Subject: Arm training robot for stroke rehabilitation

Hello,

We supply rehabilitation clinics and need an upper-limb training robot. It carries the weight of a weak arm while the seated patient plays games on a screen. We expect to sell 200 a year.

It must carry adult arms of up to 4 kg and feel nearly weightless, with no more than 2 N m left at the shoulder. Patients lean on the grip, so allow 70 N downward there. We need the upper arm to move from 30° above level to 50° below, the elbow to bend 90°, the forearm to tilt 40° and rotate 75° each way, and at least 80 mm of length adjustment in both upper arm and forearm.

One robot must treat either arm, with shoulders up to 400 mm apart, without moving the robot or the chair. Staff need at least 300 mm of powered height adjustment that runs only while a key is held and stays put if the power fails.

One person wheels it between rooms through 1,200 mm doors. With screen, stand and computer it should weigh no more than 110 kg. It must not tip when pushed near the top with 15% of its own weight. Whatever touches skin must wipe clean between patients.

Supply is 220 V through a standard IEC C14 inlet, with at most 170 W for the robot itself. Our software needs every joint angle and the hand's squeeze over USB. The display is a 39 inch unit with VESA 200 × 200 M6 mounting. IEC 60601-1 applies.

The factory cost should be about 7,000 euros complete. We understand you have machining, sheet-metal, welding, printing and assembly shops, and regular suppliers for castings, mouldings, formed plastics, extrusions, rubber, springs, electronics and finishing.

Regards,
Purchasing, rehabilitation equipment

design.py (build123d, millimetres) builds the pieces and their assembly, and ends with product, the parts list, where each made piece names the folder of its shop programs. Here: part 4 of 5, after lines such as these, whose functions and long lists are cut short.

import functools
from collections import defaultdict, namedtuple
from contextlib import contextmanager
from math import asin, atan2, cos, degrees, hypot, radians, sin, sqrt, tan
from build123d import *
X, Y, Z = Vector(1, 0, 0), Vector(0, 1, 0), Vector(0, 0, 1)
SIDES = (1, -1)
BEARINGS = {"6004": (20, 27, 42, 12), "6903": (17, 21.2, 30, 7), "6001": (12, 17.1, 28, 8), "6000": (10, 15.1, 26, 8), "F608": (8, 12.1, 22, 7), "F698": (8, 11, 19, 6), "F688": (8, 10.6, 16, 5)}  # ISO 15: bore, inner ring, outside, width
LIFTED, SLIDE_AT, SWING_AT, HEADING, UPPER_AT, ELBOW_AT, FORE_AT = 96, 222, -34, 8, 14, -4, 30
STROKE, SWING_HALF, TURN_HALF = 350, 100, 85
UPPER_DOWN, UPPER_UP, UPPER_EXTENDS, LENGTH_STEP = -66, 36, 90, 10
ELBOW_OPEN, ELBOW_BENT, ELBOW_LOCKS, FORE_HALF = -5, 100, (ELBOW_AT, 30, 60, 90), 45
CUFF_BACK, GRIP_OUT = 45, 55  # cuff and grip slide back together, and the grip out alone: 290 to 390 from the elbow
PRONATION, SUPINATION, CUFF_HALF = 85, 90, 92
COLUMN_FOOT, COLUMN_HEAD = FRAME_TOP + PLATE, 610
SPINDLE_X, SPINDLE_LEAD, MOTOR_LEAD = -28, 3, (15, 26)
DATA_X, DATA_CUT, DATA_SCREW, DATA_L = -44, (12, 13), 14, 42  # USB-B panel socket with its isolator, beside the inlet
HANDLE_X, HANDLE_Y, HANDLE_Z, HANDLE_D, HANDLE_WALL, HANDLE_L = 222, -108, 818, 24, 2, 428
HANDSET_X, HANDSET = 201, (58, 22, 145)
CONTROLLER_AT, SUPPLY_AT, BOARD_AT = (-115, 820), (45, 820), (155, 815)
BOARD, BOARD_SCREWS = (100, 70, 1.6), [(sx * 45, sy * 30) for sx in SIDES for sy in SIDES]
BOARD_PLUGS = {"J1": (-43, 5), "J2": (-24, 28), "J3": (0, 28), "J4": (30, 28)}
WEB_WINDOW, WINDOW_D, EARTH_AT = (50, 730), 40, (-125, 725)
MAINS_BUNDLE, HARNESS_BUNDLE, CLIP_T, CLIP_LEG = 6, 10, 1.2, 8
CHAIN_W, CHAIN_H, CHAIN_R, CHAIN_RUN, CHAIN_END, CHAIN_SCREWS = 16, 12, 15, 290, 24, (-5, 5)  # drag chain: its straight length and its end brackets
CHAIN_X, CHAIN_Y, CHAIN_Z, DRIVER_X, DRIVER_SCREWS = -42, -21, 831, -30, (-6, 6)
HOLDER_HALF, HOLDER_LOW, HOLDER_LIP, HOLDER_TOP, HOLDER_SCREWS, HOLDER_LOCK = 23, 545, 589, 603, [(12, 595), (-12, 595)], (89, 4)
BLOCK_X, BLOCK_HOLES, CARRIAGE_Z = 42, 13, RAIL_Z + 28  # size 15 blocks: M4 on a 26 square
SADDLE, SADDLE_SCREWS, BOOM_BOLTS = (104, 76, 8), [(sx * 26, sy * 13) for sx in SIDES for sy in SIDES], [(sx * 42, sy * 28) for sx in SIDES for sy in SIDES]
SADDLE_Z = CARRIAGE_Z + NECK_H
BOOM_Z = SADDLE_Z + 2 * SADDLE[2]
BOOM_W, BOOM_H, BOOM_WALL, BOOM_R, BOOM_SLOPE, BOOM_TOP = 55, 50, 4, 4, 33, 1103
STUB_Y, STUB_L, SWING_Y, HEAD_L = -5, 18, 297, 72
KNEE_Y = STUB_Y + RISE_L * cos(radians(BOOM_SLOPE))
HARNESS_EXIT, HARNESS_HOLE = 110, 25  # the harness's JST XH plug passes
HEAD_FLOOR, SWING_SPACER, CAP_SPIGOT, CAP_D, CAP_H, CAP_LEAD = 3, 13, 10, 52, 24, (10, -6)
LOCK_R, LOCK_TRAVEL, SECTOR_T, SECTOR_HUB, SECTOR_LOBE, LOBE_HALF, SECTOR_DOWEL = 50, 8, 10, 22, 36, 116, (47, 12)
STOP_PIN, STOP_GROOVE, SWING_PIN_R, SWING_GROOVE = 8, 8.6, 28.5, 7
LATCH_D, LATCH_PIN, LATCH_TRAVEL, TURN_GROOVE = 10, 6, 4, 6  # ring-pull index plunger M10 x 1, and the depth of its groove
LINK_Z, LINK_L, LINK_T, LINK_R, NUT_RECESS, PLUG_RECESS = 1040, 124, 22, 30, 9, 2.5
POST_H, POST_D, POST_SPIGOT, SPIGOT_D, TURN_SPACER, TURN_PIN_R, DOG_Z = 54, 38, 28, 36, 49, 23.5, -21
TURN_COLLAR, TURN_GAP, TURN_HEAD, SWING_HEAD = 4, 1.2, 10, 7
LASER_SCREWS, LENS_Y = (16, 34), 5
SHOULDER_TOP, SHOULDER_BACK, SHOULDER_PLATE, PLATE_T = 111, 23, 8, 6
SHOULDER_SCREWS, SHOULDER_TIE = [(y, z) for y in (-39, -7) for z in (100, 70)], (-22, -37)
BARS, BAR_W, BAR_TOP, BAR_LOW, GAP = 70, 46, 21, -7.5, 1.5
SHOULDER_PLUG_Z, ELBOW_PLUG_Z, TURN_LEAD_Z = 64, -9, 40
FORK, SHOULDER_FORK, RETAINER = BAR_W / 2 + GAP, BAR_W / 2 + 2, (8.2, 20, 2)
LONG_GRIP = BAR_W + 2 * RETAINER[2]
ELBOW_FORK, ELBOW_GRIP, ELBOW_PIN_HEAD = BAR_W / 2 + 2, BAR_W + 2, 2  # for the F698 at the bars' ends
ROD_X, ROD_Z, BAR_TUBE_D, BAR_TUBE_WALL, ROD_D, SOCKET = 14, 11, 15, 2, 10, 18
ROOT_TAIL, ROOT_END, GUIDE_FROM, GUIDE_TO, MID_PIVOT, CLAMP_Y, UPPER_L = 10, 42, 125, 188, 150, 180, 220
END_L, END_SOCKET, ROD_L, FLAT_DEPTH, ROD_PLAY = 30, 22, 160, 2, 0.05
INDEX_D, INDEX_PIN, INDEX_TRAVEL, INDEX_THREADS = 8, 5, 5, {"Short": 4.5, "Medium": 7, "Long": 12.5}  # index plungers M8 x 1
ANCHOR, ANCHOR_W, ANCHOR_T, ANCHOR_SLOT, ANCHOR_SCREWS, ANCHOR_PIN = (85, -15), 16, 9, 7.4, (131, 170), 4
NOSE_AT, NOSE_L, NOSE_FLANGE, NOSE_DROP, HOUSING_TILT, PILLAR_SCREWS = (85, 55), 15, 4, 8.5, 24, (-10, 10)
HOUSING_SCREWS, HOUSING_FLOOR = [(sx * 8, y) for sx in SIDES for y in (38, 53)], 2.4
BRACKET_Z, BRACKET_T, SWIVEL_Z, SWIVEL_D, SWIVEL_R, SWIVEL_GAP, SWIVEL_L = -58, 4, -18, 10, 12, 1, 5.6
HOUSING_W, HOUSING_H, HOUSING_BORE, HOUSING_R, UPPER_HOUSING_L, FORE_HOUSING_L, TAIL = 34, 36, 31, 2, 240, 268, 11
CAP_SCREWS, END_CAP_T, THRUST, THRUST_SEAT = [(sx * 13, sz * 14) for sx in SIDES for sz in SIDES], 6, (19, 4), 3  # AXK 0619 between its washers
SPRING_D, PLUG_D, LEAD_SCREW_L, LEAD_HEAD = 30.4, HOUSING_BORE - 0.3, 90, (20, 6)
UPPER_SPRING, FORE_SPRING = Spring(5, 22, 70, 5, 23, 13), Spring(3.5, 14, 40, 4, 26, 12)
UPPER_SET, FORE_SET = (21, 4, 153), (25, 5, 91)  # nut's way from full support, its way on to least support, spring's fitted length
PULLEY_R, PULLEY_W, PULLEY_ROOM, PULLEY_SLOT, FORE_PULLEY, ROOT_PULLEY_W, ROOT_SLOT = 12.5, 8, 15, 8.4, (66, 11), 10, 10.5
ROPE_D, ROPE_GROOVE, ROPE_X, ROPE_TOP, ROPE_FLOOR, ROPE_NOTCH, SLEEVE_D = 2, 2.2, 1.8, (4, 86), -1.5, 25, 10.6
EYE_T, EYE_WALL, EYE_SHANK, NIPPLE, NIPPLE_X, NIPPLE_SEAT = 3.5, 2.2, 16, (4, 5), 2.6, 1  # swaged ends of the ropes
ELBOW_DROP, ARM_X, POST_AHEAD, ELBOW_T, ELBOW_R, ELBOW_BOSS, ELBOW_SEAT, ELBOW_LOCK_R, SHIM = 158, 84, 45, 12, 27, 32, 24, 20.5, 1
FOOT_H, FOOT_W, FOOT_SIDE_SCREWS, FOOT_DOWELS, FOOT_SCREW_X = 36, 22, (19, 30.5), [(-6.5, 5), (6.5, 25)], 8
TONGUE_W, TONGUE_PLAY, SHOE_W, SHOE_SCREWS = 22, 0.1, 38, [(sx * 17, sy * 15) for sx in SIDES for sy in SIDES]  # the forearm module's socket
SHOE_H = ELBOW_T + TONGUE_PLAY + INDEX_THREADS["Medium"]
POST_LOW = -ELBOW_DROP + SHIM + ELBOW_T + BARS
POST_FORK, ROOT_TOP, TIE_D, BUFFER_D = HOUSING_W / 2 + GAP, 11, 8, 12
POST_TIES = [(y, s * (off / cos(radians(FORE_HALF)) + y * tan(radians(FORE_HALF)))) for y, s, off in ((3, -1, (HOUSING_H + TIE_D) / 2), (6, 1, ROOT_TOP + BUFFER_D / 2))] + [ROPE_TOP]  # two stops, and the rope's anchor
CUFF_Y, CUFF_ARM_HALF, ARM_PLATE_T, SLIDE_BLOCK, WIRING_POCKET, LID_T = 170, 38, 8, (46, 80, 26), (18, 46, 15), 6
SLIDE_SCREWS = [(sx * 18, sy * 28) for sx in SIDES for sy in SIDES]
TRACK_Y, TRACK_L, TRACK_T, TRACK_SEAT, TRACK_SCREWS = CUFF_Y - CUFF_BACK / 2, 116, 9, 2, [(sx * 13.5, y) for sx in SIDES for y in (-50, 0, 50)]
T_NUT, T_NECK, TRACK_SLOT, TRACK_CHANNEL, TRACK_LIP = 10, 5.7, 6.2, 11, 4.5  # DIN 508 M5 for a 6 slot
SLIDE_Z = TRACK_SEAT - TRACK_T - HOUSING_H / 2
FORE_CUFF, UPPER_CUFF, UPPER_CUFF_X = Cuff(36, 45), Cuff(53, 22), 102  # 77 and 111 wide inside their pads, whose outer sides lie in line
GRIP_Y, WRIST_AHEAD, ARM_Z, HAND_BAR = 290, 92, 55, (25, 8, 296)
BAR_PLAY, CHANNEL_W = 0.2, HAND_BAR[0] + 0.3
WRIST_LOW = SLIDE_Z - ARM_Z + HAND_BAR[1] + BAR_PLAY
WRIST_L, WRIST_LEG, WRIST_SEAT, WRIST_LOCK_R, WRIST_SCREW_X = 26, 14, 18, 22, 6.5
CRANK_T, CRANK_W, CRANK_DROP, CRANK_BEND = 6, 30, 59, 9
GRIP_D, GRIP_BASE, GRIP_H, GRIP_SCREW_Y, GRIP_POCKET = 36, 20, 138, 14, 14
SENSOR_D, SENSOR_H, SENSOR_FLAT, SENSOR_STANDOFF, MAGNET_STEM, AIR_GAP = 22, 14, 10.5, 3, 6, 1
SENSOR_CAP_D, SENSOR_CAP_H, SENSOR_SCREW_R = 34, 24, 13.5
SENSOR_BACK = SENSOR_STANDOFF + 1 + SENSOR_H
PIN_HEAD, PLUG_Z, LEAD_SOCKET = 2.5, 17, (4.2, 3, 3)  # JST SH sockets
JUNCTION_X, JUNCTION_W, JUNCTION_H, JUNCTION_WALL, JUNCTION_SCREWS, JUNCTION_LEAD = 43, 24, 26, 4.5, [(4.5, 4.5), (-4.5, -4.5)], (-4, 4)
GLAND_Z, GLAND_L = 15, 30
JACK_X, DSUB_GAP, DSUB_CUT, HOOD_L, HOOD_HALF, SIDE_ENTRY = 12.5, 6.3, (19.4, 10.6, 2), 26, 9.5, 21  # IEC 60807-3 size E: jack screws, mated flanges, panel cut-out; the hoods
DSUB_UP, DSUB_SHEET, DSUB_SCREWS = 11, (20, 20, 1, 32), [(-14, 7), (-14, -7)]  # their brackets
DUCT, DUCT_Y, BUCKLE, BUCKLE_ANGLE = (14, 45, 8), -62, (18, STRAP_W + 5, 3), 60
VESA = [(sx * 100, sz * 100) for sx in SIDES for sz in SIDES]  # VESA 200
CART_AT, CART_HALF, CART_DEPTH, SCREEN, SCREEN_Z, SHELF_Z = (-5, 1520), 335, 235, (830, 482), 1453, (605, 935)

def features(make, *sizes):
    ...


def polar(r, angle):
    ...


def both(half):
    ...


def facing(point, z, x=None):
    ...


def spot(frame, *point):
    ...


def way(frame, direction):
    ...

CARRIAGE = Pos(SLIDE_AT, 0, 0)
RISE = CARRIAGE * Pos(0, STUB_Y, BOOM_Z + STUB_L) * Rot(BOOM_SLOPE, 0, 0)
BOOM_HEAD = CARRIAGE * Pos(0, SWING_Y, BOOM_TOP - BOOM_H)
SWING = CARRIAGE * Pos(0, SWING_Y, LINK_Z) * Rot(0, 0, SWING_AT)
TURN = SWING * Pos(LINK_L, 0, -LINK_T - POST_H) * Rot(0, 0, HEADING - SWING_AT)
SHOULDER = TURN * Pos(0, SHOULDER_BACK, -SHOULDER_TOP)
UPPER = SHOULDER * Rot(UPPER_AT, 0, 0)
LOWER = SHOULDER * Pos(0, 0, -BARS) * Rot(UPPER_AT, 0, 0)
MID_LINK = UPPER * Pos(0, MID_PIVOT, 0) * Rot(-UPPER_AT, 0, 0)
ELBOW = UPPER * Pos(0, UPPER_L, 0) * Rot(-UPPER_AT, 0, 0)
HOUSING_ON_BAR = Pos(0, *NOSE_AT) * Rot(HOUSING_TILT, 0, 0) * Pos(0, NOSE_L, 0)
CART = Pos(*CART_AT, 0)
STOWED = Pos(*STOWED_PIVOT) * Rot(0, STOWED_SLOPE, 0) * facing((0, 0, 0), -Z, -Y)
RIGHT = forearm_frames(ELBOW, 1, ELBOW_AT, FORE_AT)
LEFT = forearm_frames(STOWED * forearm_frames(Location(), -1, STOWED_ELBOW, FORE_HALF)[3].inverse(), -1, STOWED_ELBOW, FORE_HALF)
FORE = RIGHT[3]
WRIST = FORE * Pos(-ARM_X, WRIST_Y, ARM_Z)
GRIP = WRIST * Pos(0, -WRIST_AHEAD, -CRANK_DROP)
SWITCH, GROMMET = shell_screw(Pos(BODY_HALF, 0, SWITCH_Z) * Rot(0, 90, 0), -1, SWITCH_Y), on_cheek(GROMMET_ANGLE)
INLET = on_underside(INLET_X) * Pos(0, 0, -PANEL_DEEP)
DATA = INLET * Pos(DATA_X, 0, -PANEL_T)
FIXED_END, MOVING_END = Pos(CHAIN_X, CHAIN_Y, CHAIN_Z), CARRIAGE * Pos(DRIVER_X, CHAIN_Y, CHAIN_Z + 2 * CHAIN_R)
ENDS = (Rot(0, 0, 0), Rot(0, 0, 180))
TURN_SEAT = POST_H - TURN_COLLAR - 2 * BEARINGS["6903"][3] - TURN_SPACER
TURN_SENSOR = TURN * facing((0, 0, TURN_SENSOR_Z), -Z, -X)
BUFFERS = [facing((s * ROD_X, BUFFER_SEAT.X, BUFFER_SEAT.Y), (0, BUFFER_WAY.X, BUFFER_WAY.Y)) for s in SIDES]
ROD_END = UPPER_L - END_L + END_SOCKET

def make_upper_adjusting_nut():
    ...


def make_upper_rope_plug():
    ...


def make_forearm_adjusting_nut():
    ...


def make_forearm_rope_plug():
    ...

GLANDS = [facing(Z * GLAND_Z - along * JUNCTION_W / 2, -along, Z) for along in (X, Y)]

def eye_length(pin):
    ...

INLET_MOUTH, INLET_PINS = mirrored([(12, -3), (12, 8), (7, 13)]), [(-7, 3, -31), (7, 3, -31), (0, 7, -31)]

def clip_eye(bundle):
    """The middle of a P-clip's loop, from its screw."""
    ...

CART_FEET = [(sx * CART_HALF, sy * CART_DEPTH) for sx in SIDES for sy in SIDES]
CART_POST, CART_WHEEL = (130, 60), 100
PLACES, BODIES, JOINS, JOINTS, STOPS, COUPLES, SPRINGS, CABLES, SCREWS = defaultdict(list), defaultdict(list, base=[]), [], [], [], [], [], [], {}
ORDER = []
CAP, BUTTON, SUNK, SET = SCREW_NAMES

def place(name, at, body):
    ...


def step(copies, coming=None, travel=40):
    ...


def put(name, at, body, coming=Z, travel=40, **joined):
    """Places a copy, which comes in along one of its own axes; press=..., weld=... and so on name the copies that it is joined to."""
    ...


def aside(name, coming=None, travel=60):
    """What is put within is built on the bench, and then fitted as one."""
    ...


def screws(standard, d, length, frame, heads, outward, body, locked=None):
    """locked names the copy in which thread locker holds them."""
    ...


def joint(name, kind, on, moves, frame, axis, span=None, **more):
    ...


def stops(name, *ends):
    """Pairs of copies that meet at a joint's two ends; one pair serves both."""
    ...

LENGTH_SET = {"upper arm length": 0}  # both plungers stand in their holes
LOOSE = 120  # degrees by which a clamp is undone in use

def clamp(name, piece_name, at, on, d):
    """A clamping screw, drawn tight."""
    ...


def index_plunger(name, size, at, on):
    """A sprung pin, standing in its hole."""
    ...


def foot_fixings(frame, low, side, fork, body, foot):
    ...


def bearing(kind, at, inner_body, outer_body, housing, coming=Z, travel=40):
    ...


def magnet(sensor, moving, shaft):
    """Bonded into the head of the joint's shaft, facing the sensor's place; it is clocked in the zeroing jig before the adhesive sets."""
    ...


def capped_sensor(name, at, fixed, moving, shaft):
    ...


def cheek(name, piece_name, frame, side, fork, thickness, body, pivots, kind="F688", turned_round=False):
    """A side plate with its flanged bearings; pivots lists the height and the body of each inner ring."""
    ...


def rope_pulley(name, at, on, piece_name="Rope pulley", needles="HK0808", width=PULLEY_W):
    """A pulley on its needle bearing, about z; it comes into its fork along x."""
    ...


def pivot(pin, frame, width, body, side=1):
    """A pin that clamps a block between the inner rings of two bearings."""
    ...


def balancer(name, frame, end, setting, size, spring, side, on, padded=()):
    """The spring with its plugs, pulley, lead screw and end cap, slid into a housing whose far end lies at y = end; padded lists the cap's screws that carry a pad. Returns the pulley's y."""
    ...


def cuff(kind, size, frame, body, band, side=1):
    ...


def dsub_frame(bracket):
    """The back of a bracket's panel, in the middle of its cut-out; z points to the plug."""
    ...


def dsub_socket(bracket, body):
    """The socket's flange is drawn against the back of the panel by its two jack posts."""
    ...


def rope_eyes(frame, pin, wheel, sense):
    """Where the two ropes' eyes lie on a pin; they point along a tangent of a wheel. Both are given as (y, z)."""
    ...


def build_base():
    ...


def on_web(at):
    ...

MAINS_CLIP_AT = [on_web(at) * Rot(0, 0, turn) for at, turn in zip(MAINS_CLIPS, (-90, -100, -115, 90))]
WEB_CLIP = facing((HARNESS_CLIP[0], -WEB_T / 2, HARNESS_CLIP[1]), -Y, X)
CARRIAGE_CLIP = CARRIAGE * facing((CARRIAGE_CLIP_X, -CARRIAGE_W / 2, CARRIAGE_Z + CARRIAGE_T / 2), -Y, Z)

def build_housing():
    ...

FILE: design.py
def build_boom():
    with aside("saddle", Z, 30):
        saddle = put("Saddle", CARRIAGE * Pos(0, 0, SADDLE_Z), "carriage")
        screws(SUNK, 6, 22, CARRIAGE, [(x, y, SADDLE_Z) for x, y in BOOM_BOLTS], -Z, "carriage", locked=saddle)  # tightened on the bench, they serve as studs
    screws(SUNK, 6, 20, CARRIAGE, [(x, y, SADDLE_Z + SADDLE[2]) for x, y in SADDLE_SCREWS], Z, "carriage")
    with aside("boom", Z, 30):  # TIG welded, dressed and painted
        last = put("Boom foot", CARRIAGE * Pos(0, 0, BOOM_Z - SADDLE[2]), "carriage")
        for name, at in (("Boom stub", CARRIAGE * Pos(0, STUB_Y, BOOM_Z) * Rot(90, 0, 0)), ("Boom rise", RISE), ("Boom reach", CARRIAGE * Pos(0, KNEE_Y, BOOM_TOP - BOOM_H / 2)), ("Boom head", BOOM_HEAD)):
            last = put(name, at, "carriage", Y, weld=last)
    step([place("Dome nut", CARRIAGE * Pos(x, y, BOOM_Z), "carriage") for x, y in BOOM_BOLTS], Z, 15)
    put("Boom grommet", RISE * Pos(0, HARNESS_EXIT, -BOOM_H / 2), "carriage", -Z, 15, snap="Boom rise-1")

    width = BEARINGS["6004"][3]
    bearing("6004", BOOM_HEAD * Pos(0, 0, HEAD_FLOOR), "link", "carriage", last, travel=55)
    put("Swing outer spacer", BOOM_HEAD * Pos(0, 0, HEAD_FLOOR + width), "carriage")
    put("Swing inner spacer", BOOM_HEAD * Pos(0, 0, HEAD_FLOOR + width), "link")
    bearing("6004", BOOM_HEAD * Pos(0, 0, HEAD_FLOOR + width + SWING_SPACER), "link", "carriage", last)
    shaft = put("Swing shaft", BOOM_HEAD * facing((0, 0, BOOM_H - CAP_SPIGOT), -Z), "link", -Z, 90)
    top = BOOM_HEAD * Pos(0, 0, BOOM_H)
    cap = put("Swing cap", top, "carriage")
    screws(SET, 4, 6, top, [(-41.95 / 2 - 6, 0, -6.5)], -X, "carriage")
    magnet(top, "link", shaft)
    put("Angle sensor", top * ENDS[1], "carriage")
    screws(SET, 3, 12, top, [(0, -SENSOR_FLAT - 12, 8)], -Y, "carriage")
    put("Swing lid", top * Pos(0, 0, CAP_H), "carriage", press=cap)
    put("Shoulder pointer", BOOM_HEAD * Pos(0, BOOM_W / 2, 7), "carriage", Y)
    screws(CAP, 2.5, 8, BOOM_HEAD, [(0, BOOM_W / 2 + 5, z) for z in LASER_SCREWS], Y, "carriage")
    lock = top * Pos(0, -LOCK_R, 0)
    step([place("Plunger body", lock, "carriage"), place("Plunger knob", lock, "swing lock"), place("Plunger pin", lock, "swing lock")], Z, 60)
    joint("swing lock", "slide", "carriage", "swing lock", lock, Z, (0, LOCK_TRAVEL))

    swing_pin = put("Dowel 8x24", CARRIAGE * Pos(0, SWING_Y - SWING_PIN_R, LINK_Z + SECTOR_T - SWING_GROOVE + 0.5), "carriage", -Z, press=last)
    with aside("shoulder link", -Z, 45):
        link = put("Shoulder link", SWING, "link")
        put("Dowel 6x16", SWING * Pos(*SECTOR_DOWEL, -7.5), "link", press=link)
        sector = put("Lock sector", SWING, "link")
        put("Swing collar", SWING * Pos(0, 0, SECTOR_T), "link")
    put("Shaft nut M20", SWING * facing((0, 0, NUT_RECESS - LINK_T), -Z), "link", travel=20)
    width = BEARINGS["6903"][3]
    with aside("shoulder post", -Z, 30):
        post = put("Shoulder post", TURN, "shoulder")
        bearing("6903", TURN * Pos(0, 0, TURN_SEAT + width + TURN_SPACER), "link", "shoulder", post, -Z, 90)
        put("Turn spacer", TURN * Pos(0, 0, TURN_SEAT + width), "link", -Z, 80)
        bearing("6903", TURN * Pos(0, 0, TURN_SEAT), "link", "shoulder", post, -Z)
        shaft = put("Turn shaft", TURN * Pos(0, 0, TURN_SEAT), "link", -Z, 110)
        magnet(TURN_SENSOR, "link", shaft)
        put("Turn collar", TURN * Pos(0, 0, POST_H - TURN_COLLAR), "link")
        put("Turn washer", SWING * Pos(LINK_L, 0, -LINK_T - TURN_GAP), "link")
    put("Link plug", SWING * Pos(LINK_L, 0, 0), "link")
    put("Link screw", SWING * Pos(LINK_L, 0, 2), "link", glue="Turn shaft-1")  # thread locker
    latch = SWING * Pos(LINK_L - TURN_PIN_R, 0, 0)
    step([place("Latch body", latch, "link"), turn_pin := place("Latch pin", latch, "turn latch")], Z)
    screws(SET, 5, 16, SWING, [(-10 - 16, 0, (NUT_RECESS - LINK_T) / 2)], -X, "link")
    screws(SET, 5, 16, SWING, [(LINK_L + 8.5 + 16, 0, -(PLUG_RECESS + LINK_T) / 2)], X, "link")
    back, in_line = -90 - SWING_AT, 90 + SWING_AT - HEADING
    joint("shoulder swing", "hinge", "carriage", "link", SWING, Z, (back - SWING_HALF, back + SWING_HALF), after={"swing lock": LOCK_TRAVEL, "turn latch": LATCH_TRAVEL, "shoulder turn": in_line})
    stops("shoulder swing", (sector, swing_pin))
    joint("turn latch", "slide", "link", "turn latch", latch, Z, (0, LATCH_TRAVEL))
    joint("shoulder turn", "hinge", "link", "shoulder", TURN, Z, (in_line - TURN_HALF, in_line + TURN_HALF), after={"swing lock": LOCK_TRAVEL, "turn latch": LATCH_TRAVEL, "shoulder swing": back - 22})
    stops("shoulder turn", (post, turn_pin))


def build_bar(name, frame):
    """One telescoping bar of the parallelogram."""
    bar, rods = f"{name} bar", f"{name} rods"
    root = put("Root block" if name == "upper" else "Lower root block", frame, bar)
    tubes = [put("Bar tube", frame * facing((s * ROD_X, ROOT_END - SOCKET, ROD_Z), Y), bar, glue=root) for s in SIDES]
    guide = put("Guide block", frame * Pos(0, MID_PIVOT, 0), bar, Y, glue=tubes)
    with aside(rods, way(frame, Y), 140):
        end = put("End block", frame * Pos(0, UPPER_L, 0), rods)
        pair = [put(kind, frame * facing((x, ROD_END, ROD_Z), -Y, up), rods, glue=end) for kind, x, up in (("Index rod", ROD_X, X if name == "upper" else -X), ("Bar rod", -ROD_X, X))]
    stop = screws(SET, 5, 6, frame, [(-ROD_X, CLAMP_Y, ROD_Z + ROD_D / 2 - FLAT_DEPTH + 6.2)], Z, bar, locked=guide)[0]  # it stands just clear of the rod's flat
    if name == "upper":
        pin = index_plunger("upper clamp", "Short", frame * Pos(ROD_X, CLAMP_Y, BAR_TOP), bar)
    else:
        pin = index_plunger("lower clamp", "Long", frame * facing((ROD_X, CLAMP_Y, BAR_LOW), -Z), bar)
    return [pin, pair[0]], (stop, pair[1])


def rope_run(anchor, radius, sense):
    """Rope from an anchor to a mark on a wheel at the origin: the straight part and the wrap."""
    return sqrt(anchor.length ** 2 - radius ** 2) + radius * (sense * atan2(anchor.Y, anchor.X) + asin(radius / anchor.length))


def upper_rope(angle):
    return rope_run(Vector(*ANCHOR) + polar(BARS, -90 - angle), PULLEY_R, 1)


def forearm_rope(angle):
    return rope_run(Vector(*ROPE_TOP).rotate(Axis.Z, -angle) - FORE_PULLEY, PULLEY_R, -1)


def rope_slide(name, on, drive, span, stroke, sweep, plug):
    """As the link sinks through sweep to its low stop, its rope draws the plug along the housing by half the rope's stroke."""
    ratio = stroke / 2 / sweep  # the mean over that sweep; the true rate falls off with the link's slope
    joint(f"{name} rope", "slide", on, f"{name} rope", plug, Y, [ratio * angle for angle in span])
    COUPLES.append({"follows": f"{name} rope", "drive": drive, "ratio": ratio, "cable": True})


def build_upper_arm():
    housing = UPPER * HOUSING_ON_BAR
    with aside("upper arm", -Z, 40):
        shoulder = put("Shoulder block", SHOULDER, "shoulder")
        put("Angle sensor", TURN_SENSOR, "shoulder", -Z, 50)
        screws(SET, 3, 12, TURN_SENSOR, [(0, SENSOR_FLAT + 12, SENSOR_H / 2)], Y, "shoulder")
        for side in SIDES:
            cheek("shoulder", "Shoulder plate", SHOULDER, side, SHOULDER_FORK, SHOULDER_PLATE, "shoulder", ((0, "upper bar"), (-BARS, "lower bar")), "F608")
            if side > 0:
                put("Shoulder tie", SHOULDER * facing((0, *SHOULDER_TIE), -X), "shoulder")
            screws(BUTTON, 4, 16, SHOULDER, [(side * (SHOULDER_FORK + SHOULDER_PLATE), y, z) for y, z in (*SHOULDER_SCREWS, SHOULDER_TIE)], X * side, "shoulder")
        with aside("upper bar", way(UPPER, Y), 60):
            upper_hold, upper_stop = build_bar("upper", UPPER)
            root = UPPER * facing((0, 0, 0), X, -Y)
            with aside("root pulley", way(root, X), 40):
                rope_pulley("arm support wheel", root, "upper bar", "Root pulley", "HK1210", ROOT_PULLEY_W)
                put("Pulley race", root * Pos(0, 0, -ROOT_SLOT / 2), "upper bar")
            buffers = [put("Top buffer", UPPER * at, "upper bar", travel=12) for at in BUFFERS]
            put("Housing pillar", UPPER * Pos(0, MID_PIVOT, BAR_TOP), "upper bar")
            screws(CAP, 5, 35, UPPER, [(0, MID_PIVOT + y, BAR_LOW + 5.5) for y in PILLAR_SCREWS], -Z, "upper bar")
            case = put("Upper spring housing", housing, "upper bar")
            screws(BUTTON, 3, 10, housing, [(x, y, HOUSING_FLOOR - HOUSING_H / 2) for x, y in HOUSING_SCREWS], Z, "upper bar", locked="Housing pillar-1")
            plug_y = balancer("arm support", housing, UPPER_HOUSING_L, UPPER_SET, "Upper", UPPER_SPRING, 1, "upper bar", [at for at in CAP_SCREWS if at[1] > 0])
            nose = housing * facing((0, 0, 0), -Y, X)
            put("Housing nose", nose, "upper bar", travel=10)
            step([place("Rope nipple", nose * Pos(x, PULLEY_R, NOSE_FLANGE - NIPPLE_SEAT), "upper bar") for x in both(NIPPLE_X)], way(nose, Z), 10)
            screws(BUTTON, 3, 10, housing, [(x, -NOSE_FLANGE, z) for x, z in CAP_SCREWS], -Y, "upper bar")
        pivot("Long pin", UPPER, LONG_GRIP, "upper bar", -1)
        with aside("lower bar", way(LOWER, Y), 60):
            lower_hold, _ = build_bar("lower", LOWER)
            anchor = put("Rope anchor", LOWER, "lower bar", -X)
            screws(SUNK, 4, 16, LOWER, [(0, y, BAR_LOW - ANCHOR_T) for y in ANCHOR_SCREWS], -Z, "lower bar", locked="Guide block-2")
            eyes = [put("Anchor eye", at, "lower bar", X, 12) for at in rope_eyes(LOWER, ANCHOR, polar(BARS, 90 - UPPER_AT), 1)]
            put("Anchor pin", LOWER * facing((-ANCHOR_W / 2, *ANCHOR), X), "lower bar", travel=20, press=anchor, linked=eyes)
        pivot("Long pin", LOWER, LONG_GRIP, "lower bar", -1)
        for side in SIDES:
            cheek("middle", "Middle plate", MID_LINK, side, FORK, PLATE_T, "outer link" if side > 0 else "middle link", ((0, "upper bar"), (-BARS, "lower bar")), turned_round=side < 0)
            cheek("elbow", "Elbow plate", ELBOW, side, ELBOW_FORK, PLATE_T, "elbow block", ((0, "upper rods"), (-BARS, "lower rods")), "F698")
        for frame, name in ((UPPER, "upper"), (LOWER, "lower")):
            for side in SIDES:
                put("Retaining washer", frame * facing((side * (BAR_W / 2 + 6), MID_PIVOT, 0), X * side), f"{name} bar", travel=10)
            pivot("Long pin", frame * Pos(0, MID_PIVOT, 0), LONG_GRIP, f"{name} bar", -1)
            pin = pivot("Bar pin", frame * Pos(0, UPPER_L, 0), ELBOW_GRIP, f"{name} rods")
        foot = put("Elbow foot", ELBOW * Pos(0, 0, -ELBOW_DROP), "elbow block", -Z, 50)
        put("Elbow shoe", ELBOW * Pos(0, 0, -ELBOW_DROP), "elbow block", -Z)
        screws(CAP, 4, 30, ELBOW, [(x, y, -ELBOW_DROP - SHOE_H) for x, y in SHOE_SCREWS], -Z, "elbow block", locked=foot)
        for side in SIDES:
            foot_fixings(ELBOW, -ELBOW_DROP, side, ELBOW_FORK, "elbow block", foot)
        capped_sensor("elevation sensor", ELBOW * facing((ELBOW_FORK + PLATE_T, 0, -BARS), X, Z), "elbow block", "lower rods", pin)
        swivel = MID_LINK * facing((-FORK - PLATE_T, 0, SWIVEL_Z), -X)
        with aside("cuff bracket", way(swivel, Z), 20):
            bracket = put("Cuff bracket", MID_LINK * Pos(-FORK - PLATE_T - SWIVEL_GAP, 0, BRACKET_Z), "upper cuff")
            put("Swivel bush", swivel, "upper cuff", -Z, 10, press=bracket)
        put("Swivel washer", swivel * facing((0, 0, SWIVEL_L), -Z), "middle link", -Z)
        put("Swivel screw", swivel, "middle link")
        cuff("Upper cuff", UPPER_CUFF, MID_LINK * Pos(-UPPER_CUFF_X, 0, BRACKET_Z), "upper cuff", "Upper strap")
    for side in SIDES:
        screws(SET, 5, 8, TURN, [(0, side * SHOULDER_BACK, DOG_Z)], Y * side, "shoulder", locked=shoulder)  # their ends stand in the post's cross holes
    park = index_plunger("park lock", "Medium", SHOULDER * facing((ROD_X, -2 * SHOULDER_BACK, 0), -Y), "shoulder")  # it holds the arm against its spring while the limb or the forearm module is off
    dsub_socket(SHOULDER_BRACKET, "shoulder")
    dsub_socket(ELBOW_BRACKET, "elbow block")
    put("D-sub plug", SHOULDER_PLUG, "shoulder", travel=8)

    span = (UPPER_DOWN - UPPER_AT, UPPER_UP - UPPER_AT)
    joint("shoulder elevation", "hinge", "shoulder", "upper bar", UPPER, X, span, after={"park lock": INDEX_TRAVEL, "forearm elevation": -FORE_AT, **LENGTH_SET, "lower rods": 0}, holds_by=[park, "Root block-1"])  # unlocked, it floats on its spring
    stops("shoulder elevation", ("Guide block-1", "Guide block-2"), (buffers[0], "Lower root block-1"))
    joint("lower bar", "hinge", "shoulder", "lower bar", LOWER, X)
    for link in ("middle link", "outer link"):
        joint(link, "hinge", "upper bar", link, MID_LINK, X)
    joint("cuff tilt", "hinge", "middle link", "upper cuff", swivel, -Z, both(CUFF_HALF), holds_by="hand")  # it hangs level, and the patient's arm tilts it
    stops("cuff tilt", (bracket, "Long pin-3"))
    undone = {"upper clamp": INDEX_TRAVEL, "lower clamp": INDEX_TRAVEL}
    joint("upper arm length", "slide", "upper bar", "upper rods", UPPER * Pos(0, CLAMP_Y, ROD_Z), Y, (0, UPPER_EXTENDS), after={**undone, "shoulder elevation": 0}, holds_by=upper_hold)
    stops("upper arm length", upper_stop)
    joint("lower rods", "slide", "lower bar", "lower rods", LOWER * Pos(0, CLAMP_Y, ROD_Z), Y, holds_by=lower_hold)
    joint("elbow block", "hinge", "upper rods", "elbow block", ELBOW, X)
    rope_slide("arm support", "upper bar", "shoulder elevation", span, upper_rope(UPPER_DOWN) - upper_rope(UPPER_AT), UPPER_AT - UPPER_DOWN, housing * Pos(0, plug_y, 0))
    return plug_y


def build_forearm(hand, frames, side, bodies):
    """A forearm module, from the elbow's housing to the cuff."""
    hub, link, post, fore = frames
    fixed, swinging, forearm, carrier = bodies
    housing = put("Elbow housing", hub * ENDS[side < 0], fixed)
    width = BEARINGS["6001"][3]
    bearing("6001", hub * Pos(0, 0, -ELBOW_SEAT), swinging, fixed, housing)
    put("Circlip 28", hub * Pos(0, 0, width - ELBOW_SEAT), fixed, snap=housing)
    put("Elbow spacer", hub * Pos(0, 0, width - ELBOW_SEAT), swinging)
    bearing("6001", hub * Pos(0, 0, -width), swinging, fixed, housing)
    shaft = put("Elbow shaft", hub * Pos(0, 0, -ELBOW_SEAT), swinging, -Z, 55)
    put("Shim 12", hub, swinging)
    stop = put("Elbow stop pin", hub * Pos(-side * ELBOW_LOCK_R, 0, -14), fixed, press=housing)
    arm = put("Elbow link", link * Pos(0, 0, SHIM + ELBOW_T / 2) * Rot(0, 90 - 90 * side, 0), swinging, Z * side)
    put("Elbow disc", hub * Pos(0, 0, SHIM + ELBOW_T), swinging)
    screws(SUNK, 6, 16, hub, [(0, 0, SHIM + ELBOW_T + 6)], Z, swinging, locked=shaft)
    index_plunger("elbow lock", "Long", link * Pos(0, -ELBOW_LOCK_R, SHIM + ELBOW_T), swinging)
    capped_sensor(f"{hand} elbow sensor", hub * facing((0, 0, -ELBOW_BOSS), -Z, X), fixed, swinging, shaft)
    foot = put("Post foot", post * Pos(0, 0, POST_LOW), swinging)
    screws(CAP, 5, 22, post, [(s * FOOT_SCREW_X, 0, POST_LOW - ELBOW_T) for s in SIDES], -Z, swinging)
    for s in SIDES:
        cheek(f"{hand} post", "Post plate", post, s, POST_FORK, PLATE_T, swinging, ((0, forearm),))
        if s > 0:
            ties = [put("Post tie", post * facing((0, y, z), -X), swinging, travel=10) for y, z in POST_TIES]
            buffer = put("Tie buffer", post * facing((POST_FORK - 0.5, *POST_TIES[1]), -X), swinging)
            for at in reversed(rope_eyes(post, ROPE_TOP, tuple(spot(post.inverse() * fore, 0, *FORE_PULLEY))[1:], -1)):
                put("Tie eye", at, swinging, -Z, 25, linked=ties[2])
        foot_fixings(post, POST_LOW, s, POST_FORK, swinging, foot)
        screws(BUTTON, 4, 12, post, [(s * (POST_FORK + PLATE_T), y, z) for y, z in POST_TIES], X * s, swinging)
    box = link * Pos(side * JUNCTION_X, POST_AHEAD, SHIM + ELBOW_T) * Rot(0, 0, 45 - 45 * side)
    with aside(f"{hand} junction box", way(box, Z), 10):
        junction = put("Junction box", box, swinging)
        for at in GLANDS[::side]:  # the inboard one first
            put("Cable gland", box * at, swinging, travel=10)
        put("Lead sleeve", box * Pos(*JUNCTION_LEAD, JUNCTION_H - 8), swinging, press=junction)
    screws(BUTTON, 3, 35, box, [(x, y, JUNCTION_H) for x, y in JUNCTION_SCREWS], Z, swinging)
    track, slide = fore * Pos(0, TRACK_Y, -HOUSING_H / 2 - TRACK_T), fore * Pos(-side * ARM_X, CUFF_Y, SLIDE_Z)
    under = fore * Pos(0, CUFF_Y, SLIDE_Z - ARM_PLATE_T)
    with aside(f"{hand} forearm housing", way(fore, Y), 50):
        case = put("Forearm housing", fore, forearm)
        support = "forearm support" if side > 0 else "stowed support"
        plug_y = balancer(support, fore, FORE_HOUSING_L, FORE_SET, "Forearm", FORE_SPRING, side, forearm)
        with aside(f"{hand} rope ends", way(fore, -Y), 40):
            sleeve = put("Forearm sleeve", fore * facing((0, 0, 0), X, -Y), forearm)
            for at in rope_eyes(fore, (0, 0), (plug_y, 0), -1):
                put("Sleeve eye", at, forearm, linked=sleeve)
        rope_pulley(f"{support} wheel", fore * facing((0, *FORE_PULLEY), X, Z), forearm)
        put("Pulley pin", fore * facing((1 - HOUSING_W / 2, *FORE_PULLEY), X), forearm, press=case)
        with aside(f"{hand} track", way(track, -Z), 10):
            rail = put("Forearm track", track, forearm)
            nut = put("T-nut", track * Pos(0, CUFF_Y - TRACK_Y, TRACK_LIP), carrier)
        screws(CAP, 3, 12, track, [(x, y, 3.2) for x, y in TRACK_SCREWS], -Z, forearm, locked=case)
        plate = put("Cuff arm", under * ENDS[side < 0], carrier, -Z)
        put("Lever washer", under * facing((0, 0, 0), -Z), carrier)
        clamp("cuff clamp", "Cuff lever", under * facing((0, 0, -2), -Z, Y), carrier, 5)
        put("Slide block", slide, carrier)
        connector = slide * facing((0, -SLIDE_BLOCK[1] / 2, PLUG_Z), -Y)
        step([place("Round plug", connector, carrier), place("Plug boot", connector, carrier)], way(connector, Z), 25)
        step([place(unit, slide * HAND_PLUG, carrier) for unit in ("Hand socket", "Hand plug") if side > 0 or unit == "Hand socket"], way(slide, Y), 25)
        for s in SIDES:  # they grip the lead between the connectors
            put("Block screw", slide * facing((s * (SLIDE_BLOCK[0] / 2 - 0.5), 0, PLUG_Z), X * s), carrier, travel=22)
        put("Slide lid", slide * Pos(0, 0, SLIDE_BLOCK[2]), carrier)
        screws(BUTTON, 4, 40, slide, [(x, y, -ARM_PLATE_T) for x, y in SLIDE_SCREWS], -Z, carrier)
        cuff("Cuff", FORE_CUFF, slide * Pos(0, 0, SLIDE_BLOCK[2] + LID_T), carrier, "Cuff strap" if side > 0 else "Stowed strap", side)
    pin = pivot("Forearm pin", fore, HOUSING_W, forearm, -1)
    capped_sensor(f"{hand} forearm sensor", post * facing((-POST_FORK - PLATE_T, 0, 0), -X, Z), swinging, forearm, pin)
    if side > 0:
        joint("elbow", "hinge", fixed, swinging, hub, Z, (ELBOW_OPEN - ELBOW_AT, ELBOW_BENT - ELBOW_AT), after={"elbow lock": INDEX_TRAVEL})
        stops("elbow", (arm, stop))
        span = (-FORE_HALF - FORE_AT, FORE_HALF - FORE_AT)
        joint("forearm elevation", "hinge", swinging, forearm, fore, X, span, holds_by="hand")  # it floats on its spring and rope, and the patient's arm guides it
        stops("forearm elevation", (case, ties[0]), (case, buffer))
        rope_slide("forearm support", forearm, "forearm elevation", span, forearm_rope(-FORE_HALF) - forearm_rope(FORE_HALF), 2 * FORE_HALF, fore * Pos(0, plug_y, 0))
        joint("cuff slide", "slide", forearm, carrier, under, Y, (-CUFF_BACK, 0), after={"cuff clamp": LOOSE}, holds_by=[plate, rail])
        stops("cuff slide", (nut, rail))
        with aside("hand", way(fore, Y), 130):
            build_hand()
    tip = BAR_PLAY + (2 if side > 0 else HAND_BAR[1])  # without a hand, the knob is screwed home on the channel's floor
    knob = clamp("hand clamp", "Star knob", slide * facing((0, 0, tip - 30), -Z), carrier, 6)
    if side > 0:
        joint("forearm length", "slide", carrier, "hand bar", slide, Y, (0, GRIP_OUT), after={"hand clamp": LOOSE}, holds_by=[knob, "Hand bar-1"])
        stops("forearm length", ("Hand bar-1", knob))
    return plug_y


def build_hand():
    post = put("Wrist post", WRIST, "hand bar")
    floor, width = WRIST * facing((0, WRIST_SEAT, 0), -Y), BEARINGS["6000"][3]
    bearing("6000", floor, "grip", "hand bar", post)
    put("Circlip 26", floor * Pos(0, 0, width), "hand bar", snap=post)
    for z in range(width, WRIST_SEAT - width, SHIM):
        put("Shim 10", floor * Pos(0, 0, z), "grip")
    bearing("6000", floor * Pos(0, 0, WRIST_SEAT - width), "grip", "hand bar", post)
    shaft = put("Wrist shaft", floor, "grip", -Z)
    put("Shim 10", WRIST * facing((0, 0, 0), -Y), "grip")
    put("Friction washer M5", WRIST * facing((0, 0, -WRIST_LOCK_R), -Y), "hand bar")
    put("Grip crank", WRIST, "grip", -Y, 15)
    back = -SHIM - CRANK_T
    put("Crank washer", WRIST * facing((0, back, 0), -Y), "grip")
    screws(BUTTON, 5, 10, WRIST, [(0, back - 2, 0)], -Y, "grip", locked=shaft)
    lever = clamp("rotation lock", "Rotation lever", WRIST * facing((0, back, -WRIST_LOCK_R), -Y, (-1, 0, 1)), "hand bar", 5)
    capped_sensor("rotation sensor", WRIST * facing((0, WRIST_L, 0), Y, X), "hand bar", "grip", shaft)
    with aside("grip", way(GRIP, Z), 20):
        core = put("Grip core", GRIP, "grip")
        put("Grip transducer", GRIP * Pos(0, 0, GRIP_POCKET), "grip", -Z)
        put("Lead sleeve", GRIP * facing((10, 0, 5), X), "grip", press=core)
        put("Grip sleeve", GRIP, "grip", travel=130, glue=core)  # sealed with silicone adhesive
    screws(SUNK, 4, 12, GRIP, [(0, s * GRIP_SCREW_Y, -CRANK_T) for s in SIDES], -Z, "grip")
    bar = put("Hand bar", WRIST * Pos(0, 0, WRIST_LOW), "hand bar", -Z)
    screws(SUNK, 4, 20, WRIST, [(s * WRIST_SCREW_X, WRIST_LEG / 2, WRIST_LOW - HAND_BAR[1]) for s in SIDES], -Z, "hand bar")
    put("Cable duct", HAND_DUCT, "hand bar", glue=bar)  # self-adhesive
    joint("forearm rotation", "hinge", "hand bar", "grip", WRIST, Y, (-PRONATION, SUPINATION), after={"rotation lock": LOOSE}, holds_by=[lever, "Grip crank-1"])
    stops("forearm rotation", ("Grip crank-1", lever))


def build_cart():
    step([place("Cart stand", CART, "base"), *[place("Cart wheel", CART * facing((x, y, CART_WHEEL / 2), Y * s), "base") for x, y in CART_FEET for s in SIDES], *[place("Cart shelf", CART * Pos(0, 0, z), "base") for z in SHELF_Z]], Y)
    screen = CART * Pos(0, -CART_POST[1] / 2 - 16, SCREEN_Z)
    step([place("Screen", screen, "base"), place("Screen panel", screen, "base")], -Y)
    screws(CAP, 6, 20, screen, [(x, 10, z) for x, z in VESA], Y, "base")
    put("Computer", CART * Pos(0, -185, SHELF_Z[0] + 8), "base", rests="Cart shelf-1")
    put("Keyboard", CART * Pos(-50, -245, SHELF_Z[1] + 8), "base", rests="Cart shelf-2")
    put("Mouse", CART * Pos(190, -200, SHELF_Z[1] + 8), "base", rests="Cart shelf-2")


HAND_DUCT = WRIST * facing((0, DUCT_Y, WRIST_LOW - HAND_BAR[1]), -Z, -X)
HAND_PLUG = facing((0, SLIDE_BLOCK[1] / 2, PLUG_Z), Y, X)
SHOULDER_BRACKET = SHOULDER * facing((0, -2 * SHOULDER_BACK - DSUB_SHEET[2], SHOULDER_PLUG_Z), -Y, -Z)
ELBOW_BRACKET = ELBOW * facing((ELBOW_FORK + PLATE_T + DSUB_SHEET[2], 0, ELBOW_PLUG_Z), X, Z)
SHOULDER_PLUG, ELBOW_PLUG = dsub_frame(SHOULDER_BRACKET), dsub_frame(ELBOW_BRACKET)
STOWED_PLUG, WALL_PLUG = facing((218, -218, 484), (-1, 0, 2), (-2, 0, -1)), Pos(-60, 1000, 0)

build_base()
build_housing()
build_boom()
UPPER_PLUG_Y = build_upper_arm()
with aside("right forearm"):
    FORE_PLUG_Y = build_forearm("right", RIGHT, 1, ("elbow block", "post", "forearm", "cuff carrier"))
ORDER[-1]["path"] = [tuple(way(ELBOW, X * (-2 * FORK - 8))), tuple(way(ELBOW, Y * 120))]
index_plunger("module latch", "Medium", ELBOW * facing((0, 0, -ELBOW_DROP - SHOE_H), -Z), "elbow block")
put("Module plug", ELBOW_PLUG, "elbow block", travel=8)
with aside("left forearm"):
    build_forearm("left", LEFT, -1, ("head",) * 4)
ORDER[-1]["path"] = [tuple(way(STOWED, (0, -28, -38))), (0, -200, 0)]

put("Thumb screw M5x12", STOWED * facing((HOUSING_W / 2 + 12, *HOLDER_LOCK), X), "head", travel=15)
put("Handset", Pos(HANDSET_X, HANDLE_Y, HANDLE_Z), "head", snap="Handle bar-1")
put("Cord connector", INLET, "head", travel=20, press="Mains inlet-1")  # its sprung contacts and latch hold it
put("Data plug", DATA, "head", travel=20, press="Data socket-1")  # its sprung contacts hold it
put("Module plug", STOWED_PLUG, "head", -Z)  # the stowed module is unplugged; this hangs on its lead
put("Mains plug", WALL_PLUG, "base")
build_cart()


def cable(d, finish, *runs):
    """Each run is a body, a frame, and points in it; three more numbers give the cable's direction there."""
    through = [[body, tuple(spot(frame, *p[:3])), *([tuple(way(frame, p[3:]).normalized())] if p[3:] else [])] for body, frame, *points in runs for p in points]
    for before, here, after in zip(through[:1] + through, through, through[1:] + through[-1:]):
        if len(here) < 3:
            here.append(tuple((Vector(after[1]) - Vector(before[1])).normalized()))
    CABLES.append({"d": d, "finish": finish, "through": through})


def round_wheel(centre, *angles):
    ahead = 90 if angles[-1] > angles[0] else -90
    return [(0, centre[0] + polar(PULLEY_R, a)[0], centre[1] + polar(PULLEY_R, a)[1], 0, *polar(1, a + ahead)) for a in angles]


def through_clip(body, at, bundle, sense, u=0, v=0):
    """u and v place a lead in the clip's loop."""
    return body, at, (*(clip_eye(bundle) + (u, 0, v)), 0, sense, 0)


HERE, GREY, BLACK = Location(), "grey plastic", "black rubber"

# Steel wire ropes 1.5 mm, 8 x 19 + 7 x 7, nylon coated to 2 mm, 2.6 kN, with swaged ends. Each of the shoulder's bears 300 N at most, each of the forearm's 110 N; one alone holds the arm.
for k, x in enumerate(both(ROPE_X)):
    across = Pos(x, 0, 0)
    cable(ROPE_D, "white plastic", ("upper bar", PLACES["Rope nipple"][k], (0, 0, 0, 0, 0, -1), (0, 0, -NOSE_FLANGE, 0, 0, -1)), ("arm support rope", UPPER * HOUSING_ON_BAR * across, *round_wheel((UPPER_PLUG_Y, 0), 90, 45, 0, -45, -93)),
          ("upper bar", UPPER * across, *round_wheel((0, 0), 111, 150, 190, 225)), ("lower bar", PLACES["Anchor eye"][k], (eye_length(ANCHOR_PIN), 0, 0)))
    for eye, fore_at, (post, forearm, plug) in ((k, FORE, ("post", "forearm", "forearm support rope")), (k + 2, LEFT[3], ("head",) * 3)):
        cable(ROPE_D, "white plastic", (post, PLACES["Tie eye"][eye + 1 - 2 * k], (eye_length(TIE_D), 0, 0)), (forearm, fore_at * across, *round_wheel(FORE_PULLEY, 195, 235, 281)),
              (plug, fore_at * across, *round_wheel((FORE_PLUG_Y, 0), 101, 50, 0, -45, -95)), (forearm, PLACES["Sleeve eye"][eye], (eye_length(SLEEVE_D), 0, 0)))


# Mains: cord, inlet, two-pole switch, sensor supply, control box inside the housing
cable(7, BLACK, ("head", INLET, (0, 5, 38, 0, 0, 1)), ("head", HERE, (-186, 5, 500), (-179, 8, 416)), ("base", HERE, (-152, 60, 200, 0, 0.3, -1), (-150, 330, 3.6, 0.1, 1, 0), (-110, 600, 3.6)), ("base", WALL_PLUG, (0, 0, 15, 0, 1, 0)))
SUPPLY, BOARD_FACE, CONTROLLER = on_web(SUPPLY_AT), on_web(BOARD_AT) * Pos(0, 0, 10 + BOARD[2]), on_web(CONTROLLER_AT)
for pin, pole, terminal, low, high, colour in ((INLET_PINS[0], 3.5, -7.62, 24, 40, "brown plastic"), (INLET_PINS[1], -3.5, -15.24, 18, 34, "blue plastic")):
    clipped = [through_clip("head", at, MAINS_BUNDLE, 1, 0.4 * pole) for at in MAINS_CLIP_AT]
    cable(2.5, colour, ("head", INLET, (*pin, 0, 0, -1)), ("head", HERE, (-112, low - 8, 688)), *clipped[:3], ("head", HERE, (326, low - 10, 798)), ("head", SWITCH, (3.5, pole, -20, 0, 0, 1)))
    cable(2.5, colour, ("head", SWITCH, (-3.5, pole, -20, 0, 0, -1)), ("head", HERE, (326, low - 10, 838)), clipped[3], ("head", HERE, (110, high + 8, 864, -1, 0, 0)), ("head", SUPPLY, (25.2, terminal, 17, 0, 0, -1)))
    cable(2.5, colour, ("head", SUPPLY, (22.8, terminal, 17, 0, 0, 1), (10, terminal, 35, -1, 0, 0)), ("head", CONTROLLER, (90, terminal + 11, 35, -1, 0, 0)))
cable(2.5, "#9ac020 plastic", ("head", INLET, (*INLET_PINS[2], 0, 0, -1)), ("head", HERE, (-160, 24, 700, -0.2, 0, 1)), ("head", on_web(EARTH_AT), (-14, 0, 2, 1, 0, 0)))
cable(2.5, "#9ac020 plastic", ("head", on_web(EARTH_AT), (14, 0, 2.8, 1, 0, 0)), ("head", HERE, (-50, 14, 738), (30, 40, 778)), ("head", SUPPLY, (14, 12, 40), (24, 0, 17, 0, 0, -1)))

# Column motor and handset
cable(6, BLACK, ("head", CONTROLLER, (82, 20, 21, 1, 0, 0), (104, 42, 21, 0, 1, 0)), ("head", HERE, (*MOTOR_LEAD, COLUMN_HEAD + 20, 0, 0, -1), (*MOTOR_LEAD, COLUMN_HEAD - 13, 0, 0, -1), (MOTOR_LEAD[0], 4, COLUMN_HEAD - 35, 0, -1, 0)))
HANDSET_TAIL = (HANDSET_X, HANDLE_Y - HANDLE_D / 2 - 4 - HANDSET[1] / 2, HANDLE_Z - HANDSET[2] - 10)
COIL = [(201, -130, 610, 0, 0, -1), (206, -112, 460), (248, -80, 388, 1, 0.8, 0), (311, -35, 450), (324, -10, 550), (331, 0, 645, 0, 0, 1)]
cable(5, BLACK, ("head", HERE, (*HANDSET_TAIL, 0, 0, -1), COIL[0]))
cable(18, "#787c80 plastic", ("head", HERE, *COIL))
cable(5, BLACK, ("head", HERE, COIL[-1]), ("head", GROMMET, (0, 0, 12, 0, 0, -1), (0, 0, -8, 0, 0, -1)), ("head", HERE, (250, 28, 722), (60, 28, 745, -1, 0, 0.2)), ("head", CONTROLLER, (118, 10, 21, 0, -1, 0), (82, -20, 21, -1, 0, 0)))

# Interface board: J1 supply, J2 boom, J3 arm, J4 computer
for terminal, pad, colour in ((7.62, 0, "red plastic"), (15.24, 2.5, "black plastic")):
    cable(1.6, colour, ("head", SUPPLY, (24, terminal, 17, 0, 0, 1), (44, terminal - 2, 34, 1, 0, 0)), ("head", BOARD_FACE, (BOARD_PLUGS["J1"][0], BOARD_PLUGS["J1"][1] + pad, 0, 0, 0, -1)))
cable(4, "blue plastic", ("head", BOARD_FACE, (*BOARD_PLUGS["J4"], 0, 0, 0, 1)), ("head", HERE, (150, 42, 775, -1, 0, -0.3), (-40, 40, 740, -1, 0, -0.3), (-88, 26, 682)), ("head", DATA, (0, 0, -DATA_L, 0, 0, 1)))
cable(5, "#3a4a78 plastic", ("head", DATA, (0, 0, 26, 0, 0, 1)), ("head", HERE, (-152, 20, 480), (-160, 30, 380)), ("base", HERE, (-165, 80, 200, 0, 0.3, -1), (-164, 340, 2.6, 0.1, 1, 0), (-110, 900, 2.6)),
      ("base", CART, (-90, -200, 2.6, 0, 1, 0), (-90, -120, 200, 0, 0.3, 1), (-135, -10, 620, 0, 0, 1), (-120, -50, SHELF_Z[0] + 40, 0, -1, 0)))
cable(5, BLACK, ("base", CART, (-250, -46, SCREEN_Z - 120, 0, 1, -0.3), (-300, -20, 1207), (-310, -15, 914), (-285, -10, 733), (-200, 0, 690), (-120, -50, SHELF_Z[0] + 70, 0, -1, 0)))
cable(5, BLACK, ("base", CART, (300, -46, SCREEN_Z - 120, 0.3, 1, -0.3), (406, -20, 1198), (392, -15, 1023), (260, 0, 700), (120, -50, SHELF_Z[0] + 70, 0, -1, 0)))


def along_chain(across=0):
    """Through the drag chain, from its fixed end to the carriage's."""
    bend = (CHAIN_X + SLIDE_AT + DRIVER_X - CHAIN_END - CHAIN_RUN) / 2
    arc = [(bend + polar(CHAIN_R, a)[0], CHAIN_Y + across, CHAIN_Z + CHAIN_H / 2 + CHAIN_R + polar(CHAIN_R, a)[1], polar(1, a - 90)[0], 0, polar(1, a - 90)[1]) for a in (270, 225, 180, 135, 90)]
    return [("head", FIXED_END, (-CHAIN_END / 2, across, CHAIN_H / 2, -1, 0, 0)), ("head", HERE, *arc), ("carriage", MOVING_END, (-CHAIN_END / 2, across, CHAIN_H / 2, 1, 0, 0))]


def up_the_boom(plug, u, v):
    """From the board through the web and the drag chain, and up into the boom; u and v place a lead in the bundle."""
    (x, y), across = BOARD_PLUGS[plug], 1.2 * u
    return [("head", BOARD_FACE, (x + u, y, 0, 0, 0, 1), (x + u - 22, y + 18, 20 + v, -1, 0.8, 0)),
            ("head", HERE, (WEB_WINDOW[0] + u, 0, WEB_WINDOW[1] + v, -0.3, -1, 0)), through_clip("head", WEB_CLIP, HARNESS_BUNDLE, 1, u, v),
            ("head", FIXED_END, (CHAIN_END / 2 + 2, across, CHAIN_H / 2, -1, 0, 0)), *along_chain(across),
            ("carriage", MOVING_END, (CHAIN_END / 2 + 2, across, CHAIN_H / 2, 1, 0, 0), (72, across - 22, CHAIN_H / 2, 1, -0.2, 0), (94, across - 25, 28, 0, 0, 1)),
            through_clip("carriage", CARRIAGE_CLIP, HARNESS_BUNDLE, 1, v, -u), ("carriage", CARRIAGE, (u + 3, -38, CARRIAGE_Z - 8 + v, -0.4, 1, 0), (u, -18, CARRIAGE_Z - 7.5 + v, 0, 1, 0.2), (u, 1 - v, CARRIAGE_Z + 14, 0, 0, 1)), ("carriage", RISE, (u, 40, v, 0, 1, 0))]


cable(CHAIN_H - 2, "black plastic", *along_chain())
SWING_TOP = BOOM_HEAD * Pos(0, 0, BOOM_H)
for u, ending in ((1, [(CAP_LEAD[0], -18, -6, 0, 1, 0), (CAP_LEAD[0], -11.5, 0, 0, 0, 1), (CAP_LEAD[0], -11.5, 14.5, 0, 0, 1), (5, -6, 20, -1, 1, 0), (0, 0, 11, 0, 0, -1)]),
                  (-1, [(CAP_LEAD[0] - 1, -18, -7.4, 0, 1, 0), (15.5, 0, -6, 0, 1, 0), (7, 13, -6, -1, 0.5, 0), (0, 19, -6, 0, 1, 0), (0, BOOM_W / 2, -6, 0, 1, 0)])):
    cable(1.6, GREY, *up_the_boom("J2", 3 * u, 2), ("carriage", SWING_TOP, (CAP_LEAD[0] + u, -140, -20), (CAP_LEAD[0] + u, -HEAD_L - 2, -7, 0, 1, 0), *ending))
cable(5, GREY, *up_the_boom("J3", 0, 0), ("carriage", RISE, (0, HARNESS_EXIT - 22, 5, 0, 1, 0), (0, HARNESS_EXIT, -17, 0, 0, -1), (0, HARNESS_EXIT, -29, 0, 0, -1), (8, HARNESS_EXIT - 36, -105)),
      ("carriage", CARRIAGE, (58, 125, 878, 1, 0, 0), (105, 132, 940, 0.1, 0, 1)),  # a loop for the shoulder's swing and turn
      ("shoulder", SHOULDER_PLUG, (0, -26, 72, 0, 1, 0), (0, 0, DSUB_GAP + HOOD_L - 2, 0, 0, -1)))

# Along the arm
cable(3, GREY, ("shoulder", TURN_SENSOR, (0, 0, SENSOR_H, 0, 0, 1)), ("shoulder", SHOULDER, (0, -SHOULDER_BACK + 2, TURN_LEAD_Z + 13, 0, 0, -1), (0, -33, TURN_LEAD_Z + 2, 0, -1, 0), (0, -40, TURN_LEAD_Z + 2, 0, -1, 0), (0, -49, 32, 0, 0, -1), (4, -50, 24, 1, -0.5, -1), (12, -62, 21, 0, -1, 0)),
      ("shoulder", SHOULDER_PLUG, (-2.7, 0, 2 - HOOD_L, 0, 0, 1)))
cable(5, GREY, ("shoulder", SHOULDER_PLUG, (1.7, 0, 2 - HOOD_L, 0, 0, -1)), ("shoulder", SHOULDER, (-20, -57, 10, -1, 0, -0.3), (-39, -30, 8, 0, 1, 0.2), (-39, 0, 16, 0, 1, 0.3)),
      ("upper bar", UPPER, (-30, 60, 27), (26, 115, 28, 0.3, 1, 0.2), (28, 160, 48), (34, 225, 72, 0.1, 1, 0.1), (40, 268, 52, 0, 0, -1)), ("elbow block", ELBOW_PLUG, (0, 1.7, 2 - HOOD_L, 0, 0, 1)))


def into_cap(body, number):
    return body, PLACES["Sensor cap"][number], (0, 0, SENSOR_CAP_H + 3, 0, 0, -1), (0, 0, SENSOR_BACK, 0, 0, -1)


cable(3, GREY, ("elbow block", ELBOW_PLUG, (0, -2.7, 2 - HOOD_L, 0, 0, -1), (0, -14, -HOOD_L - 12, 0, -1, 0), (0, -26, -HOOD_L, 0, 0, 1), (0, -28, 48, 0, 0, 1)), into_cap("elbow block", 0))
for k, ((hub_at, link_at, post_at, fore_at), s, plug, (fixed, post, carrier), cap) in enumerate(((RIGHT, 1, ELBOW_PLUG, ("elbow block", "post", "cuff carrier"), 1), (LEFT, -1, STOWED_PLUG, ("head",) * 3, 4))):
    box, (inboard, rear) = PLACES["Junction box"][k], PLACES["Cable gland"][2 * k:2 * k + 2]
    thick, thin = ((fixed, plug, (HOOD_HALF - 2, y, DSUB_GAP + SIDE_ENTRY, 1, 0, 0), (HOOD_HALF + 7, y, DSUB_GAP + SIDE_ENTRY, 1, 0, 0)) for y in (1.6, -2.6))
    loop = (fixed, ELBOW, (38, -52, -80), (2, -74, -146, -1, 0, -0.2)) if s > 0 else (fixed, HERE, (135, -216, 506), (122, -190, 512))
    cable(5, GREY, thick, loop, (post, rear, (0, 0, GLAND_L + 2, 0, 0, -1), (0, 0, -JUNCTION_WALL - 1, 0, 0, -1)))  # five cores
    loop = (fixed, ELBOW, (46, -32, -62, 0, 0, -1), (44, -26, -175, 0, 0, -1), (24, -14, -222, -1, 0.2, -0.4), (-62, 0, -238, -1, 0, 0)) if s > 0 else (fixed, HERE, (180, -252, 512), (222, -276, 544), (264, -228, 572))
    cable(3, GREY, thin, loop, into_cap(fixed, cap))
    over = [(-62, 2, -24), (-66, 0, -12, 0, 0, 1)] if s > 0 else [(38, -16, -28, 0, -1, 0), (0, -28, -40, -1, 0, 0), (-52, -22, -24), (-66, -8, -8)]
    cable(3, GREY, (post, box, *[(*JUNCTION_LEAD, JUNCTION_H + z, 0, 0, 1) for z in (-9, 5)]), (post, post_at, *over), into_cap(post, cap + 1))
    cable(5, GREY, (post, inboard, (0, 0, -JUNCTION_WALL - 1, 0, 0, 1), (0, 0, GLAND_L + 2, 0, 0, 1)), (post, post_at, (-s * (ARM_X + 22), 0, -34, 0, 0, 1)),  # four cores
          (carrier, fore_at, (-s * ARM_X, CUFF_Y - SLIDE_BLOCK[1] / 2 - 46.5, SLIDE_Z + PLUG_Z, 0, 1, 0)))
SLIDE = FORE * Pos(-ARM_X, CUFF_Y, SLIDE_Z + PLUG_Z)
for at, body in zip(PLACES["Slide block"], ("cuff carrier", "head")):
    cable(5, GREY, (body, at, *[(0, y, PLUG_Z) for y in both(SLIDE_BLOCK[1] / 2 - 20)]))
cable(3, GREY, ("cuff carrier", SLIDE, (12, 46, -1.6, 1, 0, 0), (28, 47, -14, 0.4, 0, -1), (34, 50, -60), (34, 72, -84, 0, 1, 0)),
      ("hand bar", HAND_DUCT, *[(0, y, DUCT[2] / 2, 0, 1, 0) for y in both(DUCT[1] / 2 + 2)]), ("hand bar", WRIST, (4, 24, -84), (8, 68, -30, 0, 0.2, 1)), into_cap("hand bar", 3))
cable(3, GREY, ("cuff carrier", SLIDE, (12, 46, 1.6, 1, 0, 0), (36, 50, -12, 0.6, 0.2, -1), (46, 58, -50), (48, 84, -70, 0, 1, 0)),
      ("grip", GRIP, (44, 0, -14, 0, 0, 1), (23, 0, 5, -1, 0, 0), (9, 0, 5, -1, 0, 0), (2, 0, 7, -1, 0, 0.5)))

AL, STEEL, STAINLESS, ACETAL = "aluminium 6061-T6", "mild steel S235", "stainless steel 303", "acetal (POM)"
WHITE, PAINT, SILVER, DARK = "#eceeee plastic", "#e4e5e0 paint", "anodised aluminium", "dark grey paint"
MADE = {
    ("ABS", WHITE): ["Base cover", "Rear shell", "Front shell", "Wing block", "Spine block"],
    ("ABS", "#85878a plastic"): ["Junction box"],
    (STEEL, DARK): ["Cross bar", "Spine tube", "Castor plate", "Nose plate", "Column plate", "Head plate", "Frame web", "Web gusset", "Rail beam", "Shell tab", "Stowage tab", "Inlet plate"],
    (AL, PAINT): ["Saddle", "Boom foot", "Boom stub", "Boom rise", "Boom reach", "Boom head", "Swing cap"],
    (AL, SILVER): ["Slide stop", "Handle bar", "Carriage", "Swing lid", "Shoulder link", "Shoulder post", "Shoulder block", "Shoulder plate", "Root block", "Guide block", "End block", "Bar tube", "Middle plate", "Elbow plate", "Elbow foot",
                   "Housing pillar", "Housing cap", "Housing nose", "Sensor cap", "Elbow housing", "Elbow link", "Elbow disc", "Post foot", "Post plate", "Cuff arm", "Slide lid", "Hand bar", "Wrist post", "Grip core", "Root pulley", "Rope pulley", "Rope anchor",
                   "Lower root block", "Elbow shoe", "Forearm track"],
    (AL, "dark grey plastic"): ["Upper rope plug", "Forearm rope plug"],
    ("aluminium 6063-T6", SILVER): ["Upper spring housing", "Forearm housing"],
    (AL, "black anodised aluminium"): ["Lock sector", "Link plug"],
    ("aluminium 5052-H32", SILVER): ["Cuff shell", "Upper cuff shell", "Grip crank", "Chain trough", "Chain driver"],
    ("stainless steel 304", "stainless steel"): ["Cuff bracket", "Plug bracket"],
    (STAINLESS, "stainless steel"): ["Swing shaft", "Swing inner spacer", "Swing outer spacer", "Swing collar", "Turn spacer", "Turn collar", "Shoulder tie", "Post tie", "Bar pin", "Long pin", "Forearm pin", "Bar rod", "Index rod", "Forearm sleeve", "Elbow spacer", "Wrist shaft"],
    ("alloy steel 42CrMo4", "nickel"): ["Turn shaft", "Elbow shaft"],
    ("brass C360", "brass"): ["Upper adjusting nut", "Forearm adjusting nut"],
    (ACETAL, "black plastic"): ["Turn washer", "Slide block", "Stowage holder"],
    ("PA12", "black plastic"): ["Handle bracket"],
    ("foam", "#202020 foam"): ["Cuff pad", "Upper cuff pad"],
    ("silicone", "black rubber"): ["Grip sleeve"],
    ("FR4", "green"): ["Interface board"],
}


def threads(*shape):
    """The threads of a piece, from its function and sizes."""
    return [{"male": False, "d": f["d"], "pitch": f["pitch"], "from": f["at"], "to": tuple(Vector(f["at"]) + Vector(f["along"]) * f["depth"])} if f["kind"] == "tap" else
            {"male": True, "d": f["d"], "pitch": f["pitch"], "from": (f["x"], 0, f["to"]), "to": (f["x"], 0, f["from"])} for f in features(*shape) if f["kind"] in ("tap", "thread")]


def made_pieces():
    pieces = {name: {"folder": name.lower().replace(" ", "_"), "material": material, "finish": finish} for (material, finish), names in MADE.items() for name in names}
    for name, make in (("Upper adjusting nut", make_upper_adjusting_nut), ("Upper rope plug", make_upper_rope_plug), ("Forearm adjusting nut", make_forearm_adjusting_nut), ("Forearm rope plug", make_forearm_rope_plug)):
        pieces[name]["threads"] = threads(make)
    return pieces


def bought(name, material, finish, grams, *shape):
    return {"bought": name, "material": material, "finish": finish, "grams": grams} | ({"threads": threads(*shape)} if shape else {})


def spring_name(spring):
    rate, free = 79300 * spring.wire ** 4 / (8 * (SPRING_D - spring.wire) ** 3 * spring.coils), spring.wire * spring.coils + 2 * spring.grip
    return f"tension spring {spring.wire} x {SPRING_D} for screw plugs, shot-peened chrome-silicon wire, {rate:.1f} N/mm, {free:g} free, initial tension {spring.initial} N"
